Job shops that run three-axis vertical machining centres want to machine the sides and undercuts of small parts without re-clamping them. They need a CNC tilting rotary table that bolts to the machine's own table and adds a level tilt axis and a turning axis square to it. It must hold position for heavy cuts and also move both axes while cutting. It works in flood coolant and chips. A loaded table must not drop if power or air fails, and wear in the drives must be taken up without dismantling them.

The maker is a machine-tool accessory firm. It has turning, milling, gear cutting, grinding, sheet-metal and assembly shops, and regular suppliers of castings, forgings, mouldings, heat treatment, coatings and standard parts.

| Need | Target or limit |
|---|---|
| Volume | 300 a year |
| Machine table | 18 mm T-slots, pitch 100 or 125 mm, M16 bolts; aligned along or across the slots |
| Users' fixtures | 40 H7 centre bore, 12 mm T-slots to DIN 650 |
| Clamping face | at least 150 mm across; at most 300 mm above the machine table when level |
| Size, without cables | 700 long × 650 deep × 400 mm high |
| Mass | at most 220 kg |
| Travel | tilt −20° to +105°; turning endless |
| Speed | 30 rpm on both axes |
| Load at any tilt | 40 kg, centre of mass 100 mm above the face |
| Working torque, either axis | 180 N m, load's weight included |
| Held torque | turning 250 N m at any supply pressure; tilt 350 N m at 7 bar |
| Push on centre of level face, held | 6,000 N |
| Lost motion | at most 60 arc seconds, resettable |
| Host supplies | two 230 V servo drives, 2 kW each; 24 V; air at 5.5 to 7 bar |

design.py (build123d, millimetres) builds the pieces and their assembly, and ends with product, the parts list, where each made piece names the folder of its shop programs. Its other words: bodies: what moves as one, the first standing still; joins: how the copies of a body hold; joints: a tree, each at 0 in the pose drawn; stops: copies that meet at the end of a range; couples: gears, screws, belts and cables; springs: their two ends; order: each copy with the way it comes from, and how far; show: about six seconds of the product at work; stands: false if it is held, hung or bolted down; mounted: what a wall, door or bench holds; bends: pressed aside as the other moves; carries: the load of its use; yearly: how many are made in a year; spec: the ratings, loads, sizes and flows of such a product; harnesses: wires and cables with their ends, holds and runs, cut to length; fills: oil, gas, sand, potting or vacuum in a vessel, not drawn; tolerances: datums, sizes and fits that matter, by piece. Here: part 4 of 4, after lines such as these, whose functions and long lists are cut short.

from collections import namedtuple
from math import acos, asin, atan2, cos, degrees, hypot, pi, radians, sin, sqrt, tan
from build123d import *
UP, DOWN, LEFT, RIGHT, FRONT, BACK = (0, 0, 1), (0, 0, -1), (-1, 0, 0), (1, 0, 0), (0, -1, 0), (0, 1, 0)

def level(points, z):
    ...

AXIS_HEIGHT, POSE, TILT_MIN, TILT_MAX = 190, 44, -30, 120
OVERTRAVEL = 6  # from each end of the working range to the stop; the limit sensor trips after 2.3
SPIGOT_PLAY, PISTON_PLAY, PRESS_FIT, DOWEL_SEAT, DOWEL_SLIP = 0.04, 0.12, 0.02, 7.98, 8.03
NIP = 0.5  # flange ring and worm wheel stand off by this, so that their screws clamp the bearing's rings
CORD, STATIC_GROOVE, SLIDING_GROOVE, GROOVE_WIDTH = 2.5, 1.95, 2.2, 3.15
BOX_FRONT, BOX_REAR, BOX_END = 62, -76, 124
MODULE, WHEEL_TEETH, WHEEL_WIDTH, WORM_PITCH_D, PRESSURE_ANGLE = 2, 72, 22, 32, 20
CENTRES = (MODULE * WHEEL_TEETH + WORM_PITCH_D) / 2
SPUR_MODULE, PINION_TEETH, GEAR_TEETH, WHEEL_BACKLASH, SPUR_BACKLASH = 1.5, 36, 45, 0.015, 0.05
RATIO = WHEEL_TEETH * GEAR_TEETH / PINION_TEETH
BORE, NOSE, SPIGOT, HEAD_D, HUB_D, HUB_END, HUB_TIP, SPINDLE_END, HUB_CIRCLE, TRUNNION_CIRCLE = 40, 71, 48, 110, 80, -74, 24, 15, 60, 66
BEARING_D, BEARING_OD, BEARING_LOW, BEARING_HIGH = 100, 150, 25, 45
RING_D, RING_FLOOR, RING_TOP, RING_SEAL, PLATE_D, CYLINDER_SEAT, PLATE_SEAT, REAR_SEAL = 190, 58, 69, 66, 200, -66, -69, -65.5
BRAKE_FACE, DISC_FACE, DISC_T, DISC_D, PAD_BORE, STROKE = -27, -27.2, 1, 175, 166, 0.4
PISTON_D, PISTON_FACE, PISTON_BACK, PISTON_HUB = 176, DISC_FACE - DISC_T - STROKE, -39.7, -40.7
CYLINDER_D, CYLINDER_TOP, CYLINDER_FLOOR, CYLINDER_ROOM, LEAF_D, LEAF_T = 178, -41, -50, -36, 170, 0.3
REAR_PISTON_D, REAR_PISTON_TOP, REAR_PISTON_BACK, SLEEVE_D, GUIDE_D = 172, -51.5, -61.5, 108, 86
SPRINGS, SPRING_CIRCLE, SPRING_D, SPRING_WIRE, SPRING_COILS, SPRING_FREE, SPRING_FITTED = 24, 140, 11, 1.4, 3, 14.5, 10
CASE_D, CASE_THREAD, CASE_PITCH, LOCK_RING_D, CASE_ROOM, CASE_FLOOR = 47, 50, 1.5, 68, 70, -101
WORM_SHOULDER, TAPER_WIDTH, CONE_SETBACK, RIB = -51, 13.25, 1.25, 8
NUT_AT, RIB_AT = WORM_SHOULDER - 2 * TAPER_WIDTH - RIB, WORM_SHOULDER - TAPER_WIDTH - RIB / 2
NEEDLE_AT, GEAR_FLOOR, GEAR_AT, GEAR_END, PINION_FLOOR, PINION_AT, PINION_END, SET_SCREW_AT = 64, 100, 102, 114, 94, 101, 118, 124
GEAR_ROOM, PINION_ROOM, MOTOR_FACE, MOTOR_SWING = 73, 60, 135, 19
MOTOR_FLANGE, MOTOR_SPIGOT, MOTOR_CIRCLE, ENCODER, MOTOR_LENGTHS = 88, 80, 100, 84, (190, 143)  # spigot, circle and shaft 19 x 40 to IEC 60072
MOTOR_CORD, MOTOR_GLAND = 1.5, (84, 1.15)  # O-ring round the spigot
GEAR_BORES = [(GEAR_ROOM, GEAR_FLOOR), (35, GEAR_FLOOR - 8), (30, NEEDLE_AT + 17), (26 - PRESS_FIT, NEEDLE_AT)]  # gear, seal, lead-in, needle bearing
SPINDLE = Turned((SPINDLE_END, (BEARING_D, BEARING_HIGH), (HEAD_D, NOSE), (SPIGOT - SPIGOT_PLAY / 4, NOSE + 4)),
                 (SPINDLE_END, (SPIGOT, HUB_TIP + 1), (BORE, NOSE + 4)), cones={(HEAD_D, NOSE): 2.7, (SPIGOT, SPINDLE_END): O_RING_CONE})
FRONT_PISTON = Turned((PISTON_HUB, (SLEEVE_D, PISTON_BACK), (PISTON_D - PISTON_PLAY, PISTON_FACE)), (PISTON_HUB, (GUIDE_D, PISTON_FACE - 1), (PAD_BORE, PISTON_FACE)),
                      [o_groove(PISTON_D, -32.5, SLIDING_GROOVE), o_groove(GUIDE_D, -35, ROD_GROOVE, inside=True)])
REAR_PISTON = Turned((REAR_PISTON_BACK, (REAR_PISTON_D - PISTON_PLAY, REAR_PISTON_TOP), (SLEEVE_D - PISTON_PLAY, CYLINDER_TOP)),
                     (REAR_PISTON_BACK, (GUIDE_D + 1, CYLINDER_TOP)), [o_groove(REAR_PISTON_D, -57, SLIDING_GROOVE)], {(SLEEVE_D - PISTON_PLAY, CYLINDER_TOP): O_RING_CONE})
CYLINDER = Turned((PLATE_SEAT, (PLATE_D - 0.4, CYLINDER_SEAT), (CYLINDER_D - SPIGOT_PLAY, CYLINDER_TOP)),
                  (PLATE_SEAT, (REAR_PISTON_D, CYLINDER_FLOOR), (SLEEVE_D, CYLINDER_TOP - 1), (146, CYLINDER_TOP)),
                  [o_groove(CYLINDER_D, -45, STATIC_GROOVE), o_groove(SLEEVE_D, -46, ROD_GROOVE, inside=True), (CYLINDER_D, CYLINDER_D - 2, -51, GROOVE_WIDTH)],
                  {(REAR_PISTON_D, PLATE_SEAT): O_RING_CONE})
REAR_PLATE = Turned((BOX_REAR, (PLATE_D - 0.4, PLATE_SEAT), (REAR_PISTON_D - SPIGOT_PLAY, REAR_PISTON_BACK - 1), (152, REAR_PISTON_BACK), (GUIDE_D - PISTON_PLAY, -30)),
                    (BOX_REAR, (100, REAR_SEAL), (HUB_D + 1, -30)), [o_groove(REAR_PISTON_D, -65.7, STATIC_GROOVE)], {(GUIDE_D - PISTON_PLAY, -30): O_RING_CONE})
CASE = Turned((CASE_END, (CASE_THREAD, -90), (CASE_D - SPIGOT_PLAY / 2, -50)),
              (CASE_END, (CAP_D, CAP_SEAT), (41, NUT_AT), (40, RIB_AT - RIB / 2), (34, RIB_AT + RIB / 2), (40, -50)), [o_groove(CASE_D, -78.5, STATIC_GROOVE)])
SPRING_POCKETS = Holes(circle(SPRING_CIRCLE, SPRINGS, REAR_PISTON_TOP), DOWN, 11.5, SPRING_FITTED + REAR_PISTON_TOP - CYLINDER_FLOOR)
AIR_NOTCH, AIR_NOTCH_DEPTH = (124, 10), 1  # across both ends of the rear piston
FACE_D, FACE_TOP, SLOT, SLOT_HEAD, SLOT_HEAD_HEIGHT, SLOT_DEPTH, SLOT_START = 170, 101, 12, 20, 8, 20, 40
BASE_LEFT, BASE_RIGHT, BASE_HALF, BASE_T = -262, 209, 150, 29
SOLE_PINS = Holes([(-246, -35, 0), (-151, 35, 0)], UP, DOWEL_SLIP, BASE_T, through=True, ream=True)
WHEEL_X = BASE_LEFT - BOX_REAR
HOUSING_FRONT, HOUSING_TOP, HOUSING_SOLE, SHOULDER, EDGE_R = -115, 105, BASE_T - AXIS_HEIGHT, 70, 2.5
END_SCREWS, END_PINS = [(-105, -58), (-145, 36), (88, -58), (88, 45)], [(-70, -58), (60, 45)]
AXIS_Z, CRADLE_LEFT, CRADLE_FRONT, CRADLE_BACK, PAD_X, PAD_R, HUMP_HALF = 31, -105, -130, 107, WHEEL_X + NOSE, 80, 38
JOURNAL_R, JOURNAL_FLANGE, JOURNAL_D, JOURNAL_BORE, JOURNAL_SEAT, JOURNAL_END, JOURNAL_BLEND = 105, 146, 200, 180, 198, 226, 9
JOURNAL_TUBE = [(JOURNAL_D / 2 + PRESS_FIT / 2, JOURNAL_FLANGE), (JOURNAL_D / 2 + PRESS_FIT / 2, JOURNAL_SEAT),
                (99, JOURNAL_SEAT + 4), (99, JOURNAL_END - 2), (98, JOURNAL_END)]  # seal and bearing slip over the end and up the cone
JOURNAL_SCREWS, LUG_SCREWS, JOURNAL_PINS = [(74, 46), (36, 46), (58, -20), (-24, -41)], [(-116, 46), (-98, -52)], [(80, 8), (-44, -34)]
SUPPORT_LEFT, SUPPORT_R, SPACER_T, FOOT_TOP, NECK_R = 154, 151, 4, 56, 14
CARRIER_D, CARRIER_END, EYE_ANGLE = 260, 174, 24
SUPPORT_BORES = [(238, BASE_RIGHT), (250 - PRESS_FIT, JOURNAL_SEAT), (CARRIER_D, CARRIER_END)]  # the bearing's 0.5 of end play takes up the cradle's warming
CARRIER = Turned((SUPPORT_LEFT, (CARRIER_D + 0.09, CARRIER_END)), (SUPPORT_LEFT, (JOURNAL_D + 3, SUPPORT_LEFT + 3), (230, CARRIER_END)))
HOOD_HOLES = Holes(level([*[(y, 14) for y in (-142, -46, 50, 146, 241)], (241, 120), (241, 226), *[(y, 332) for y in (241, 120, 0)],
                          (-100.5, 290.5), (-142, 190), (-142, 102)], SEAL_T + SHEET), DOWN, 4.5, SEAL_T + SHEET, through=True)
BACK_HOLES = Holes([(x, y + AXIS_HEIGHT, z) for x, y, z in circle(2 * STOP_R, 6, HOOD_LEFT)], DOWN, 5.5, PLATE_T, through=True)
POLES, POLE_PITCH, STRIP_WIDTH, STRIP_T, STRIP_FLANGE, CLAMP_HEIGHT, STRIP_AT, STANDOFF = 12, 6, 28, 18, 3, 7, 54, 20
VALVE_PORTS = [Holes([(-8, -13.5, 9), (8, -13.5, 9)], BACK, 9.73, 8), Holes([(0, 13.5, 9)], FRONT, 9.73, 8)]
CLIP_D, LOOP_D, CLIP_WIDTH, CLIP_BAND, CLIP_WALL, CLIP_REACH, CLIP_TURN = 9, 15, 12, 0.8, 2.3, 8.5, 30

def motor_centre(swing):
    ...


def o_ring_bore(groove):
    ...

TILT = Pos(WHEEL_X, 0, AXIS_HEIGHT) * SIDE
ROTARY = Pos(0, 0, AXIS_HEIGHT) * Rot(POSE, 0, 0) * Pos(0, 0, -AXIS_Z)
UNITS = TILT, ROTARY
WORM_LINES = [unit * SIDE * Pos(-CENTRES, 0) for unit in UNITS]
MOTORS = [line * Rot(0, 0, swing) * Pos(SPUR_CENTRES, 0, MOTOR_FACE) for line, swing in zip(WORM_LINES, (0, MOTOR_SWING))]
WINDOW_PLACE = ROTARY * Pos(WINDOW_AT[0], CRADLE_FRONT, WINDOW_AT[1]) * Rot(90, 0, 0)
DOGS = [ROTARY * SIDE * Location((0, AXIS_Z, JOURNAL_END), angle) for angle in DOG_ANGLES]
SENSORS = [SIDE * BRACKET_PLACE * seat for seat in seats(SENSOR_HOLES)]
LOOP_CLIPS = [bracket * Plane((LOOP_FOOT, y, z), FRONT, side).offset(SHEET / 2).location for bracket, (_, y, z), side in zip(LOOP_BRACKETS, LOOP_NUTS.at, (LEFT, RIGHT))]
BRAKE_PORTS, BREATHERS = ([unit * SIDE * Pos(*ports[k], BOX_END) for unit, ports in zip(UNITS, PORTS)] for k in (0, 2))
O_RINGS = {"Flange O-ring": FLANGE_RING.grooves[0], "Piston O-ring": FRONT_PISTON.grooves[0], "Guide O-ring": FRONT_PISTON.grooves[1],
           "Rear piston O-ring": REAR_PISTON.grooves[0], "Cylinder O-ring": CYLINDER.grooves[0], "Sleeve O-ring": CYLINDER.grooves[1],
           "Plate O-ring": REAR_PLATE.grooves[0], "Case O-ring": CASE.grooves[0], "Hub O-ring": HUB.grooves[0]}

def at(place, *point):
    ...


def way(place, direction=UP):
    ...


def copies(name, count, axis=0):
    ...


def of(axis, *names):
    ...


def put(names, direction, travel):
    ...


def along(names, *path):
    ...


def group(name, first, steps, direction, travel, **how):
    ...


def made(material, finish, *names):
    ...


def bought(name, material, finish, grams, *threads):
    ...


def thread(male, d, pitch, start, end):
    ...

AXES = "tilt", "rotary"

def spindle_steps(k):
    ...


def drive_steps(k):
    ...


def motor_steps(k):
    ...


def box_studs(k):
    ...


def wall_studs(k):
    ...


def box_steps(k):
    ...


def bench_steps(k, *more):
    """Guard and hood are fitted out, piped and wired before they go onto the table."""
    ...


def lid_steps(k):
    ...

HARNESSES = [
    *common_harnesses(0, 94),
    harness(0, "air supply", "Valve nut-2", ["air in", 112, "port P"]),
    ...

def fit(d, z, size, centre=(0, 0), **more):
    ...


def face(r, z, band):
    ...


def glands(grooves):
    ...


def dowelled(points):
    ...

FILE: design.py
def held(datums, *features):
    return {"general": "ISO 2768-mK", "features": features} | ({"datums": datums} if datums else {})


MAIN_BORE, TRUNNION_SEAT, JOURNAL_TRACK = [0, BEARING_OD / 2, 35], [PAD_X + 2, SPIGOT / 2, AXIS_Z], [0, AXIS_Z + JOURNAL_TUBE[0][0], 180]
GEARBOX_FITS = [{"at": MAIN_BORE, "size": "H7", "position": 0.03, "ra": 1.6}, fit(PISTON_D, -31, "H7", position=0.04, ra=0.8), fit(CYLINDER_D, -60, "H7", position=0.04, ra=1.6),
                {"at": [-55, -CENTRES, -CASE_D / 2], "size": "H6", "position": 0.03, "ra": 1.6},
                {"at": [NEEDLE_AT + 8, -CENTRES, GEAR_BORES[-1][0] / 2], "size": "JS6", "position": 0.03},  # 26 N6
                face(72, BEARING_LOW, 0.03), face(82, BRAKE_FACE, 0.03), face(82, RING_FLOOR, 0.05), face(95, CYLINDER_SEAT, 0.05)]
SILVER, BLACK = "#d3d8dc paint", "black paint"
TILT_RANGE = TILT_MIN - OVERTRAVEL - POSE, TILT_MAX + OVERTRAVEL - POSE
# Cap screws are class 12.9, black or zinc-flake coated; the screws named so go in with thread lock. Covers that are opened in service have rubber gaskets; the lasting
# joints (wheel, disc and hub; motor plate, journal, back plate and tilt guard on their seats) are closed with liquid gasket, which the joins leave out
SCREWS = {
    "ISO4762 M3x8": ["Strip screw"], "ISO4762 M4x10": ["Index screw"],
    "ISO4762 M5x16": ["Flange screw, thread lock", "Rear plate screw", "Dog screw"], "ISO4762 M5x20": ["Piston screw"], "ISO4762 M5x35": ["Bar screw"],
    "ISO7380 M6x12": ["Gear screw, thread lock"], "ISO4762 M6x16": ["Motor screw"],
    "ISO4762 M8x25": ["Motor plate screw", "Journal screw", "Faceplate screw"], "ISO4762 M8x60": ["Trunnion screw"], "ISO4762 M8x90": ["Hub screw"],
    "ISO4762 M10x40": ["Foot screw"], "ISO4762 M12x35": ["Housing screw"], "ISO7089 M10": ["Foot washer"],
    "ISO7380 M4x5": ["Disc screw, thread lock"], "ISO7380 M4x8": ["Hood screw", "Hatch screw", "Lid screw", "Earth screw"], "ISO7380 M5x8": ["Bracket screw", "Loop clip screw"],
    "ISO7380 M5x12": ["Back plate screw", "Clip screw", "Guard screw, thread lock"], "ISO4026 M10x12": ["Carrier set screw"],
    "CLINCH M4": ["Hatch nut"], "CLINCH M5": ["Bracket nut", "Loop clip nut"],
    "STUD M3x25": ["Valve stud", "Switch stud"], "STUD M4x12": ["Earth stud"], "STUD M5x12": ["Clip stud", "Loop stud"], "ISO7089 M4": ["Earth washer"],
    "ISO4032 M3": ["Valve nut", "Switch nut"], "ISO10511 M4": ["Earth nut"], "ISO7040 M5": ["Clip nut", "Loop nut"],
    "ISO7045 M4x10": ["Cover screw"], "ISO10642 M4x14": ["Window screw"], "ISO4026 M5x6": ["Pinion set screw"], "ISO4026 M8x8": ["Blanking screw"],
    "ISO2338 8x16": ["Housing dowel", "End dowel"], "ISO4035 M8x1": ["Sensor nut"], "GLAND M16": ["Cable gland"], "GLAND M12": ["Small gland"],
}
BEARINGS = {
    ("Main bearing outer ring", "Main bearing inner ring"): ("crossed roller bearing 100 x 150 x 20, split outer ring, 50.9 kN", 832, 618),
    ("Support bearing outer ring", "Support bearing inner ring"): ("deep groove ball bearing 61840-2RS C3, sealed and greased for life, 200 x 250 x 24, 98 kN", 1048, 1239),
    ("Worm bearing outer ring", "Worm bearing inner ring"): ("precision taper roller bearing 30203 P5, 17 x 40 x 13.25, 19 kN", 25, 50),
    ("Needle bearing cup", "Needle bearing needles"): ("needle roller bearing HK2016, 20 x 26 x 16, 12.3 kN", 10, 9),
}
SEALS = {"Journal seal": ("200 x 230 x 15, type AS", 290), "Front seal": ("110 x 130 x 12, type AS", 95), "Worm seal": ("20 x 35 x 7, type AS", 8)}
SERVO = "AC servo motor with absolute encoder, thermal protector and oil seal, 88 mm flange, 230 V, 1800 W, 3000 rpm, 7 N m continuous at low speed"

product = {
    "name": "CNC tilting rotary table",
    "yearly": 300,
    "pieces": {
        **made("cast iron GJL-300", SILVER, "Tilt housing", "Cradle", "Ring support"),
        **made("alloy steel 42CrMo4", "steel", "Journal"),
        **made("steel C45", "ground steel", "Base", "Faceplate", "Bearing case", "Bearing spacer"),
        **made("steel C45", "steel", "Flange ring", "Rear plate", "Seal carrier", "Front piston", "Rear piston", "Brake cylinder", "Index block", "Lock ring"),
        **made("mild steel S235", "blackened steel", "Worm cover"),
        **made("alloy steel 42CrMo4", "ground steel", "Tilt spindle", "Rotary spindle", "Clamp hub"),
        **made("case-hardening steel 20MnCr5", "ground steel", "Spur gear", "Pinion"),
        **made("nitriding steel 31CrMoV9", "ground steel", "Worm"),
        **made("bronze CuSn12", "bronze", "Worm wheel"),
        **made("spring steel", "steel", "Brake disc", "Return spring", "Spring disc"),
        **made("mild steel S235", SILVER, "Motor plate", "Window cover"),
        **made("mild steel S235", "ground steel", "Support spacer"),
        **made("mild steel S235", "zinc steel", "Dog", "Sensor bracket"),
        **made("mild steel S235", BLACK, "Back plate", "Hood rim", "Box rim", "Guard bar"),
        **made("steel DC01", BLACK, "Hood", "Hood floor", "Hood end", "Tilt guard", "Outer side", "Inner side", "Hatch", "Service box", "Box end", "Box lid"),
        **made("rubber NBR", "black rubber", "Window gasket", "Hood gasket", "Lid gasket", "Hatch gasket"),
        **made("mild steel S235", "zinc steel", "Loop bracket"),
        **{name: {"bought": size, "finish": "blackened steel" if "M10" in size or "M12" in size else "zinc steel"} for size, names in SCREWS.items() for name in names},
        **{name: {"bought": f"ORING {o_ring_bore(groove):g}x{CORD}", "material": "rubber NBR"} for name, groove in O_RINGS.items()},
        **{name: bought(size, "bearing steel", "ground steel", g) for names, (size, *grams) in BEARINGS.items() for name, g in zip(names, grams)},
        **{name: bought(f"rotary shaft seal {size}, nbr", "rubber", "black rubber", grams) for name, (size, grams) in SEALS.items()},
        "Rear seal": bought("rotary shaft seal 80 x 100 x 10, type B with bare steel case, nbr", "rubber", "steel", 70),
        "End cap": bought("sealing end cap 42 x 7, nbr over steel", "rubber", "black rubber", 16),
        "Tilt motor": bought(SERVO + ", brake", "aluminium and steel", BLACK, 5800),
        "Tilt motor shaft": bought(SERVO + ", brake", "steel C45", "steel", 280),
        "Rotary motor": bought(SERVO, "aluminium and steel", BLACK, 4500),
        "Rotary motor shaft": bought(SERVO, "steel C45", "steel", 280),
        "Motor O-ring": {"bought": f"ORING {MOTOR_SPIGOT}x{MOTOR_CORD}", "material": "rubber NBR"},
        "Breather": bought("gearbox breather valve G1/8, opens at 0.2 bar", "brass", "nickel", 12, thread(True, 9.73, 0.907, 0, -6)),
        "Lock nut": bought("self-locking slotted bearing nut GUK M17 x 1, 28 x 9, nylon insert", "steel C45", "zinc steel", 25, thread(False, 17, 1, 0, 9)),
        "Key": bought("parallel key DIN6885 A 5 x 5 x 10, steel C45", "steel C45", "steel", 2),
        "Gear washer": bought("large or penny washer M6, 25 x 1.5, zinc steel", "mild steel S235", "zinc steel", 5),
        "Stop pin": bought("hardened dowel pin 12 m6 x 50, steel, ISO 8734", "bearing steel 100Cr6", "ground steel", 44),
        "Oil plug": bought("screw plug M20x1.5 with captive NBR seal, hexagon socket 10", "mild steel S235", "zinc steel", 35, thread(True, 20, 1.5, 0, -10)),
        "Taper plug": bought("taper screw plug DIN906 R3/8, steel, hexagon socket 8", "mild steel S235", "zinc steel", 14, thread(True, 16.66, 1.337, 0, -10) | {"taper": "1:16"}),
        "Sight glass": bought("oil sight glass M20x1.5 with NBR seal", "aluminium", "chrome", 14, thread(True, 20, 1.5, 0, -9)),
        "Sight glass window": bought("oil sight glass M20x1.5 with NBR seal", "glass", "clear", 2),
        "Brake valve": bought("3/2 solenoid air valve, G1/8 ports, 8 bar, 24 V DC 3 W, closed at rest, moulded form C plug with diode and lead", "aluminium", "aluminium", 106, *[
            {"male": False, "d": h.d, "pitch": 0.907, "from": p, "to": list(Vector(p) + Vector(h.way) * h.depth)} for h in VALVE_PORTS for p in h.at]),
        **{name: bought("straight push-in air fitting G1/8 for 6 mm tube, 10 bar", "brass", "nickel", 12, thread(True, 9.73, 0.907, 0, -6))
           for name in ("Valve fitting", "Brake fitting")},
        "Valve elbow": bought("swivel elbow push-in air fitting G1/8 for 6 mm tube, 10 bar", "brass", "nickel", 14, thread(True, 9.73, 0.907, 0, -6)),
        "Air bulkhead": bought("push-in bulkhead union M12x1, 6 mm tube, 10 bar", "PBT-GF30", "black plastic", 10, thread(True, 12, 1, 0, -12)),
        "Bulkhead nut": bought("bulkhead nut M12x1, hexagon 15", "brass", "nickel", 2, thread(False, 12, 1, 0, 2.5)),
        "Gland nut": bought("gland nut M16x1.5, hexagon 19", "brass", "nickel", 3, thread(False, 16, 1.5, 0, 2.8)),
        "Small gland nut": bought("gland nut M12x1.5, hexagon 15", "brass", "nickel", 2, thread(False, 12, 1.5, 0, 2.8)),

        "Pressure switch": bought("in-line pressure switch, two outputs, 0 to 10 bar, 24 V, 6 mm push-in, with lead", "PBT-GF30", "grey plastic", 25),
        "Terminal strip": bought("spring-clamp terminal strip with fixing flanges, 12 poles, 0.08 to 2.5 mm2, 24 A", "PA6", "grey plastic", 45),
        "Strip standoff": bought("self-clinching standoff M3 x 20, blind, steel", "mild steel S235", "zinc steel", 3, thread(False, 3, 0.5, STANDOFF / 2, STANDOFF)),
        **{name: bought(f"rubber-lined P-clip DIN 3016, {d} x {CLIP_WIDTH}, for M5", "mild steel S235", "zinc steel", grams)
           for name, d, grams in (("Cable clip", CLIP_D, 5), ("Loop clip", LOOP_D, 8))},
        "Grommet": bought("rubber grommet for a 70 mm hole, 70 x 60, 2 mm panel", "rubber", "black rubber", 15),
        "Limit sensor": bought("inductive sensor M8, flush, 1.5 mm, PNP 24 V, plug M8", "brass", "nickel", 15, thread(True, 8, 1, 0, -35)),
    },
    "bodies": {
        "frame": ["Base-1"],
        "cradle": ["Cradle-1", "Journal-1", "Tilt spindle-1", "Support bearing inner ring-1", "Index block-1", "Index screw-1", "Rotary motor-1",
                   "Earth washer-10", "Earth screw-2", *of(0, "Loop bracket", "Loop clip", "Loop clip screw", "Loop clip nut"),
                   "Window cover-1", "Window gasket-1", *of(0, "Main bearing inner ring", "Worm wheel", "Brake disc", "Clamp hub", "Hub O-ring"),
                   *of(1, "Main bearing outer ring", "Flange ring", "Flange O-ring", "Front seal", "Brake cylinder", "Cylinder O-ring", "Sleeve O-ring",
                       "Rear plate", "Plate O-ring", "Rear seal", "Bearing case", "Lock ring", "Needle bearing cup", "Worm seal", "Sight glass",
                       "Sight glass window", "Brake fitting", "Case O-ring", "End cap", "Spring disc", "Motor O-ring", "Breather"),
                   *[c for name, n in (("Hub screw", 6), ("Trunnion screw", 6), ("Journal screw", 6), ("Window screw", 4), ("Oil plug", 3),
                                       ("Blanking screw", 2), ("Dog", 2), ("Dog screw", 8)) for c in copies(name, n)],
                   *[c for name, n in (("Flange screw, thread lock", 12), ("Rear plate screw", 8), ("Return spring", SPRINGS), ("Motor screw", 4),
                                       ("Disc screw, thread lock", 8), ("End dowel", 2), ("Worm bearing outer ring", 2)) for c in copies(name, n, 1)]],
        "table": ["Faceplate-1", "Rotary spindle-1", *copies("Faceplate screw", 8), *copies("Hub screw", 6, 1),
                  *of(1, "Main bearing inner ring", "Worm wheel", "Brake disc", "Clamp hub", "Hub O-ring")],
        **{f"{axis} rotor": [f"{axis.title()} motor shaft-1", *of(k, "Pinion", "Pinion set screw")] for k, axis in enumerate(AXES)},
        **{f"{axis} worm": of(k, "Worm", "Lock nut", "Bearing spacer", "Needle bearing needles", "Key", "Spur gear", "Gear washer", "Gear screw, thread lock") + copies("Worm bearing inner ring", 2, k)
           for k, axis in enumerate(AXES)},
        **{f"{axis} pistons": of(k, "Front piston", "Rear piston", "Piston O-ring", "Guide O-ring", "Rear piston O-ring") + copies("Piston screw", 6, k)
           for k, axis in enumerate(AXES)},
    },
    "joins": [
        *[[*of(k, a, b), "press"] for k in (0, 1) for a, b in (("Front seal", "Flange ring"), ("Rear seal", "Rear plate"), ("End cap", "Bearing case"))],
        *[[name, casting, "press"] for k, casting in enumerate(("Tilt housing-1", "Cradle-1"))
          for name in of(k, "Needle bearing cup", "Worm seal") + copies("End dowel", 2, k)],
        *[[pin, "Tilt housing-1", "press"] for pin in copies("Housing dowel", 2)],
        ["Support bearing inner ring-1", "Journal-1", "press"], ["Support bearing outer ring-1", "Ring support-1", "press"],
        ["Stop pin-1", "Ring support-1", "glue"],  # retaining compound, which leaves the iron round it unstressed
        ["Seal carrier-1", "Ring support-1", "press"], ["Journal seal-1", "Seal carrier-1", "press"],
        *[[name, sheet, "press"] for k, wall in enumerate(("Inner side-1", "Back plate-1")) for sheet, names in (
            (f"Service box-{k + 1}", box_studs(k) + copies("Strip standoff", 2, k)), (f"Box lid-{k + 1}", of(k + 4, "Earth stud")), (wall, wall_studs(k))) for name in names],
        *[[name, "Outer side-1", "press"] for name in copies("Hatch nut", 4)], *[[name, "Back plate-1", "press"] for name in copies("Bracket nut", 2)],
        *[[name, "Hood-1", "weld"] for name in ("Back plate-1", "Hood floor-1", "Hood rim-1", "Service box-2")],  # TIG, tight all round, ground flush
        *[[name, "Hood floor-1", "weld"] for name in ("Back plate-1", "Hood rim-1")], *[[*of(k, name, "Service box"), "weld"] for k in (0, 1) for name in ("Box end", "Box rim")],
        *[[name, "Tilt guard-1", "weld"] for name in ("Outer side-1", "Inner side-1")], *[[name, "Inner side-1", "weld"] for name in ("Service box-1", "Guard bar-1")],
    ],
    "joints": [
        {"name": "tilt", "type": "hinge", "on": "frame", "moves": "cradle", "at": at(TILT, 0, 0, 30), "axis": RIGHT, "range": TILT_RANGE},
        {"name": "rotary", "type": "hinge", "on": "cradle", "moves": "table", "at": at(ROTARY, 0, 0, 30), "axis": way(ROTARY)},
        *[joint for k, (axis, on) in enumerate(zip(AXES, ("frame", "cradle"))) for joint in (
            {"name": f"{axis} motor", "type": "hinge", "on": on, "moves": f"{axis} rotor", "at": at(MOTORS[k], 0, 0, 0), "axis": way(MOTORS[k]),
             **({} if k else {"range": [RATIO * end for end in TILT_RANGE]})},
            {"name": f"{axis} worm", "type": "hinge", "on": on, "moves": f"{axis} worm", "at": at(WORM_LINES[k], 0, 0, 0), "axis": way(WORM_LINES[k])},
            {"name": f"{axis} brake", "type": "slide", "on": on, "moves": f"{axis} pistons", "at": at(UNITS[k], 0, 0, PISTON_BACK), "axis": way(UNITS[k]), "range": [0, STROKE]})],
    ],
    "stops": [
        *[{"joint": "tilt", "at": end, "between": [dog, "Stop pin-1"]} for end, dog in zip(TILT_RANGE, copies("Dog", 2))],
        *[{"joint": f"{axis} brake", "at": end, "between": of(k, *pair)} for k, axis in enumerate(AXES)
          for end, pair in ((0, ("Rear piston", "Rear plate")), (STROKE, ("Front piston", "Brake disc")))],  # the disc then gives 0.2 more, to the casting
    ],
    "couples": [couple for k, axis in enumerate(AXES) for couple in (
        {"follows": f"{axis} worm", "drive": f"{axis} motor", "ratio": -PINION_TEETH / GEAR_TEETH, "between": of(k, "Spur gear", "Pinion")},
        {"follows": axis, "drive": f"{axis} worm", "ratio": -1 / WHEEL_TEETH, "between": of(k, "Worm wheel", "Worm")})],
    "bends": [of(k, "Spring disc", "Rear piston") for k in (0, 1)],
    "springs": [{"copy": name, "from": [on, at(UNITS[k], x, y, CYLINDER_FLOOR)], "to": [f"{AXES[k]} pistons", at(UNITS[k], x, y, CYLINDER_FLOOR - SPRING_FITTED)]}
                for k, on in enumerate(("frame", "cradle")) for name, (x, y, _) in zip(copies("Return spring", SPRINGS, k), SPRING_POCKETS.at)],
    "harnesses": HARNESSES,
    "order": [
        {"put": ["Tilt housing-1"]}, *spindle_steps(0),
        *group("cradle", ["Cradle-1"], [
            *spindle_steps(1), *drive_steps(1),
            *[put(names, way(WINDOW_PLACE), 25) for names in (["Window gasket-1"], ["Window cover-1"], copies("Window screw", 4), ["Oil plug-2", "Oil plug-3"],
                                                              of(1, "Sight glass", "Sight glass window"))],
            put(["Oil plug-1", "Index block-1", *copies("Blanking screw", 2)], way(ROTARY), 25), put(["Index screw-1"], way(ROTARY), 20),
            put(["Journal-1"], RIGHT, 30), put(copies("Journal screw", 6), RIGHT, 120)], RIGHT, 20),
        put(copies("Trunnion screw", 6), LEFT, 170), *drive_steps(0),
        put(["Worm cover-1"], FRONT, 20), put(copies("Cover screw", 4), FRONT, 15),
        put(of(0, "Sight glass", "Sight glass window"), FRONT, 20), put(copies("Taper plug", 2), LEFT, 15), put(["Taper plug-3"], UP, 15), put(["Taper plug-4"], RIGHT, 15),
        put(["Motor plate-1"], BACK, 30), put(copies("Motor plate screw", 4), BACK, 45),
        put(copies("Housing dowel", 2), DOWN, 15), put(["Base-1"], DOWN, 15), put(copies("Housing screw", 4), DOWN, 55),
        put(["Support spacer-1"], RIGHT, 70),
        *group("support", ["Ring support-1"], [
            put(["Support bearing outer ring-1", "Support bearing inner ring-1"], LEFT, 50), put(["Stop pin-1"], RIGHT, 25),
            *group("carrier", ["Seal carrier-1"], [put(["Journal seal-1"], RIGHT, 20)], LEFT, 25), put(["Carrier set screw-1"], DOWN, 30)], RIGHT, 80),
        put(copies("Foot washer", 4), UP, 10), put(copies("Foot screw", 4), UP, 42),
        put(["Faceplate-1"], way(ROTARY), 60), put(copies("Faceplate screw", 8), way(ROTARY), 50),
        *motor_steps(0), *motor_steps(1),
        *group("hood", ["Back plate-1"], [
            put(copies("Bracket nut", 2) + wall_studs(1), LEFT, 30), put(["Hood-1"], RIGHT, 10), put(["Hood floor-1"], DOWN, 10), put(["Hood rim-1"], RIGHT, 10), *box_steps(1),
            put(copies("Air bulkhead", 2, 1), BACK, 20), put(copies("Bulkhead nut", 2, 1), FRONT, 20), *bench_steps(1)], RIGHT, 80),
        *[along([name], (15, 0, 0), (0, -y / 10, (AXIS_HEIGHT - z) / 10), (130, 0, 0)) for name, (y, z, _) in zip(copies("Back plate screw", 6), BACK_HOLES.at)],
        *[along(of(k, "Dog"), (70, 0, 0), way(dog, (-20, 0, 0)), (60, 0, 0)) for k, dog in enumerate(DOGS)], put(copies("Dog screw", 8)[2:], RIGHT, 20),
        *[step for k, fixing in enumerate(("Dog screw", "Loop nut")) for step in (
            *group(f"loop bracket {k + 1}", of(k, "Loop bracket"), [put(of(k, "Loop clip nut"), way(LOOP_CLIPS[k], DOWN), 10)], RIGHT, 130), put(copies(fixing, 2), RIGHT, 20))],
        put(["Sensor bracket-1"], RIGHT, 40), put(copies("Bracket screw", 2), RIGHT, 40),
        *[step for k, sensor in enumerate(SENSORS) for step in group(
            f"sensor {k + 1}", of(k, "Limit sensor"), [put(of(k + 2, "Sensor nut"), way(sensor), 20)], way(sensor, DOWN), 20)],
        put(copies("Sensor nut", 2), way(SENSORS[0]), 12),
        put(["Clip screw-1"], LEFT, 20), *[along([name], (20, 0, 0), (0, -20, 0), (120, 0, 0)) for name in ("Cable clip-4", "Clip nut-4")],
        *[put([name], RIGHT, 30) for name in ("Earth washer-10", "Earth screw-2", "Earth nut-8")],
        *[along(of(k, name), way(clip, (0, 0, 35)), (60, 0, 0)) for k, clip in enumerate(LOOP_CLIPS) for name in ("Loop clip", "Loop clip screw")],
        *[put(names, RIGHT, 15) for names in (["Hood gasket-1"], ["Hood end-1"], copies("Hood screw", len(HOOD_HOLES.at)))], *lid_steps(1),
        {"group": "guard", "steps": [
            {"put": ["Tilt guard-1"]}, *group("outer side", ["Outer side-1"], [put(copies("Hatch nut", 4), RIGHT, 10)], LEFT, 10),
            *group("inner side", ["Inner side-1"], [put(wall_studs(0), RIGHT, 30)], RIGHT, 30), put(["Guard bar-1"], FRONT, 10), *box_steps(0),
            put(copies("Air bulkhead", 2), LEFT, 20), along(copies("Bulkhead nut", 2), (20, 0, 0), (0, 0, 60), (0, -120, 0)),
            *bench_steps(0, "Earth nut-7", "Cable clip-2", "Clip nut-2")]},
        put(["Earth washer-9"], BACK, 30), put(["Earth screw-1"], BACK, 30), put(["@guard"], BACK, 200),
        put(copies("Guard screw, thread lock", 2), BACK, 20), along(copies("Bar screw", 2), (0, -37, 0), (200, 0, 0), (0, 320, 0)),
        along(["Bar screw-3"], (0, -37, 0), (0, 0, 90)), *lid_steps(0),
        put(["Hatch gasket-1"], LEFT, 10), put(["Hatch-1"], LEFT, 10), put(copies("Hatch screw", 4), LEFT, 15),
    ],
    "show": [
        {"move": {"tilt motor": -POSE * RATIO}, "seconds": 1.2},
        {"move": {"rotary motor": 90 * RATIO}, "seconds": 1.2},
        {"move": {"tilt motor": (90 - POSE) * RATIO, "rotary motor": 180 * RATIO}, "seconds": 2},
        {"move": {"tilt motor": 0, "rotary motor": 270 * RATIO}, "seconds": 1.3},
        {"move": {"tilt brake": STROKE, "rotary brake": STROKE}, "seconds": 0.4},
    ],
    "tolerances": {
        "Tilt housing": held([[0, HOUSING_SOLE, 0], MAIN_BORE], *GEARBOX_FITS, *dowelled([(BOX_END - 4, *p) for p in END_PINS]),
                             *dowelled([(y, HOUSING_SOLE + 4, x - WHEEL_X) for x, y, _ in SOLE_PINS.at])),
        "Cradle": held([[PAD_X, 45, AXIS_Z], TRUNNION_SEAT], {"at": TRUNNION_SEAT, "size": "H6"}, *GEARBOX_FITS, *dowelled([(BOX_END - 4, *p) for p in JOURNAL_PINS])),
        "Journal": held([[0, 100, BOX_END], JOURNAL_TRACK], {"at": JOURNAL_TRACK, "size": "js6", "ra": 0.4}, *dowelled(level(JOURNAL_PINS, BOX_END + 4)),  # 200 k6
                        fit(MOTOR_SPIGOT, BOX_END + 4, "H7", motor_centre(MOTOR_SWING), position=0.03)),
        "Motor plate": held([[-130, 0, BOX_END]], *dowelled(level(END_PINS, BOX_END + 4)), fit(MOTOR_SPIGOT, BOX_END + 4, "H7", motor_centre(0), position=0.03)),
        "Base": held([[-50, 50, 0]], *dowelled(level(SOLE_PINS.at, BASE_T - 4))),
        "Ring support": held([[60, BASE_T + SPACER_T, 190]], fit(CARRIER_D, SUPPORT_LEFT + 10, "JS6", (0, AXIS_HEIGHT)),
                             fit(SUPPORT_BORES[1][0], JOURNAL_SEAT - 10, "JS6", (0, AXIS_HEIGHT), position=0.05, ra=1.6)),  # 250 M6
        "Seal carrier": held([], fit(CARRIER.outside[1][0], SUPPORT_LEFT + 10, "js6")),
        **{name: held([[0, 52, BEARING_HIGH], [0, BEARING_D / 2, 35]], fit(BEARING_D, 35, "h5", ra=0.4), fit(SPINDLE.outside[-1][0], NOSE + 2, "h5", position=0.01),
                      face(45, SPINDLE_END, 0.05)) for name in ("Tilt spindle", "Rotary spindle")},
        "Faceplate": held([[50, 50, NOSE], [0, SPIGOT / 2, NOSE + 2]], fit(SPIGOT, NOSE + 2, "H6"), fit(BORE, 90, "H7", position=0.02, ra=0.8)),
        "Flange ring": held([[0, 71, BEARING_HIGH]], fit(BEARING_OD - SPIGOT_PLAY, 48, "h7"), face(80, RING_FLOOR + NIP, 0.05)),
        "Worm wheel": held([[0, 54, BEARING_LOW], [0, BEARING_D / 2, 20]], fit(BEARING_D, 20, "H6"), fit(SPIGOT, 0, "H7"), face(37, DISC_FACE, 0.03)),
        "Worm": held([[0, 11, WORM_SHOULDER], [0, 8.5, RIB_AT]], fit(17, RIB_AT, "js5", ra=0.4), fit(20, NEEDLE_AT + 8, "h5", position=0.01, ra=0.2)),
        "Bearing case": held([[0, 18.5, RIB_AT + RIB / 2]], fit(CASE.outside[-1][0], -57, "h5"), *[fit(40, RIB_AT + z, "H6", position=0.01) for z in (-10, 10)]),
        "Front piston": held([[0, 85, PISTON_FACE]], fit(PISTON_D - PISTON_PLAY, -37, "h7"), fit(GUIDE_D, -38.5, "H7"), *glands(FRONT_PISTON.grooves)),
        "Rear piston": held([[0, 80, REAR_PISTON_BACK]], fit(REAR_PISTON_D - PISTON_PLAY, -54, "h7"), fit(SLEEVE_D - PISTON_PLAY, -46, "h7", ra=0.8), *glands(REAR_PISTON.grooves)),
        "Brake cylinder": held([[0, 95, CYLINDER_SEAT]], fit(CYLINDER_D - SPIGOT_PLAY, -60, "h7"), fit(REAR_PISTON_D, -60, "H7", ra=0.8), fit(SLEEVE_D, -48.5, "H7"),
                               *glands(CYLINDER.grooves[:2])),
        "Rear plate": held([[0, 95, PLATE_SEAT]], fit(REAR_PISTON_D - SPIGOT_PLAY, -68, "h7"), fit(GUIDE_D - PISTON_PLAY, -40, "h7", ra=0.8), *glands(REAR_PLATE.grooves)),
    },
    "carries": [{"on": ["Faceplate-1"], "newtons": 750}],
    # worm baths to the middle of their glasses with the faceplate level, then the gear rooms; the journal's seal is packed with grease
    "fills": [*[{"in": casting, "of": "mineral oil", "litres": litres} for casting, litres in (("Tilt housing-1", 0.47), ("Cradle-1", 0.47), ("Tilt housing-1", 0.04), ("Cradle-1", 0.04))],
              {"in": "Seal carrier-1", "of": "grease", "litres": 0.04}],
    "stands": False,
    "mounted": ["Base-1"],
    "spec": {
        "size": [611, None, 341], "grams": 180000, "volts": 230, "watts": 3600,
        "mates": [["Faceplate-1", "T-slot 12"], *[[name, "PCD 100", at(motor, 0, 0, 0), way(motor)] for name, motor in zip(("Motor plate-1", "Journal-1"), MOTORS)]],
        "loads": [{"on": "Faceplate-1", "newtons": 7000, "way": way(ROTARY, DOWN), "at": at(ROTARY, 0, 0, FACE_TOP)},
                  *[{"joint": axis, "newton_metres": 200} for axis in AXES], *[{"in": name, "bar": 7} for name in copies("Brake cylinder", 2)]],
        "flows": [{"of": "air", "bar": 6, "in": at(port, 0, 0, 10), "out": at(unit, 58, 0, REAR_PISTON_BACK + AIR_NOTCH_DEPTH / 2)}
                  for port, unit in zip(BRAKE_PORTS, UNITS)],
        # rated is the motors' continuous torque at a cutting feed of 1 rpm, to which the drives are limited; the endless axis's travel is that of one motor turn
        "work": [{"drive": f"{axis} motor", "by": "motor", "out": axis, "travel": travel, "newtons": 200000, "rated": 7000}
                 for axis, travel in zip(AXES, (TILT_MAX - TILT_MIN, 360 / RATIO))],
    },
}
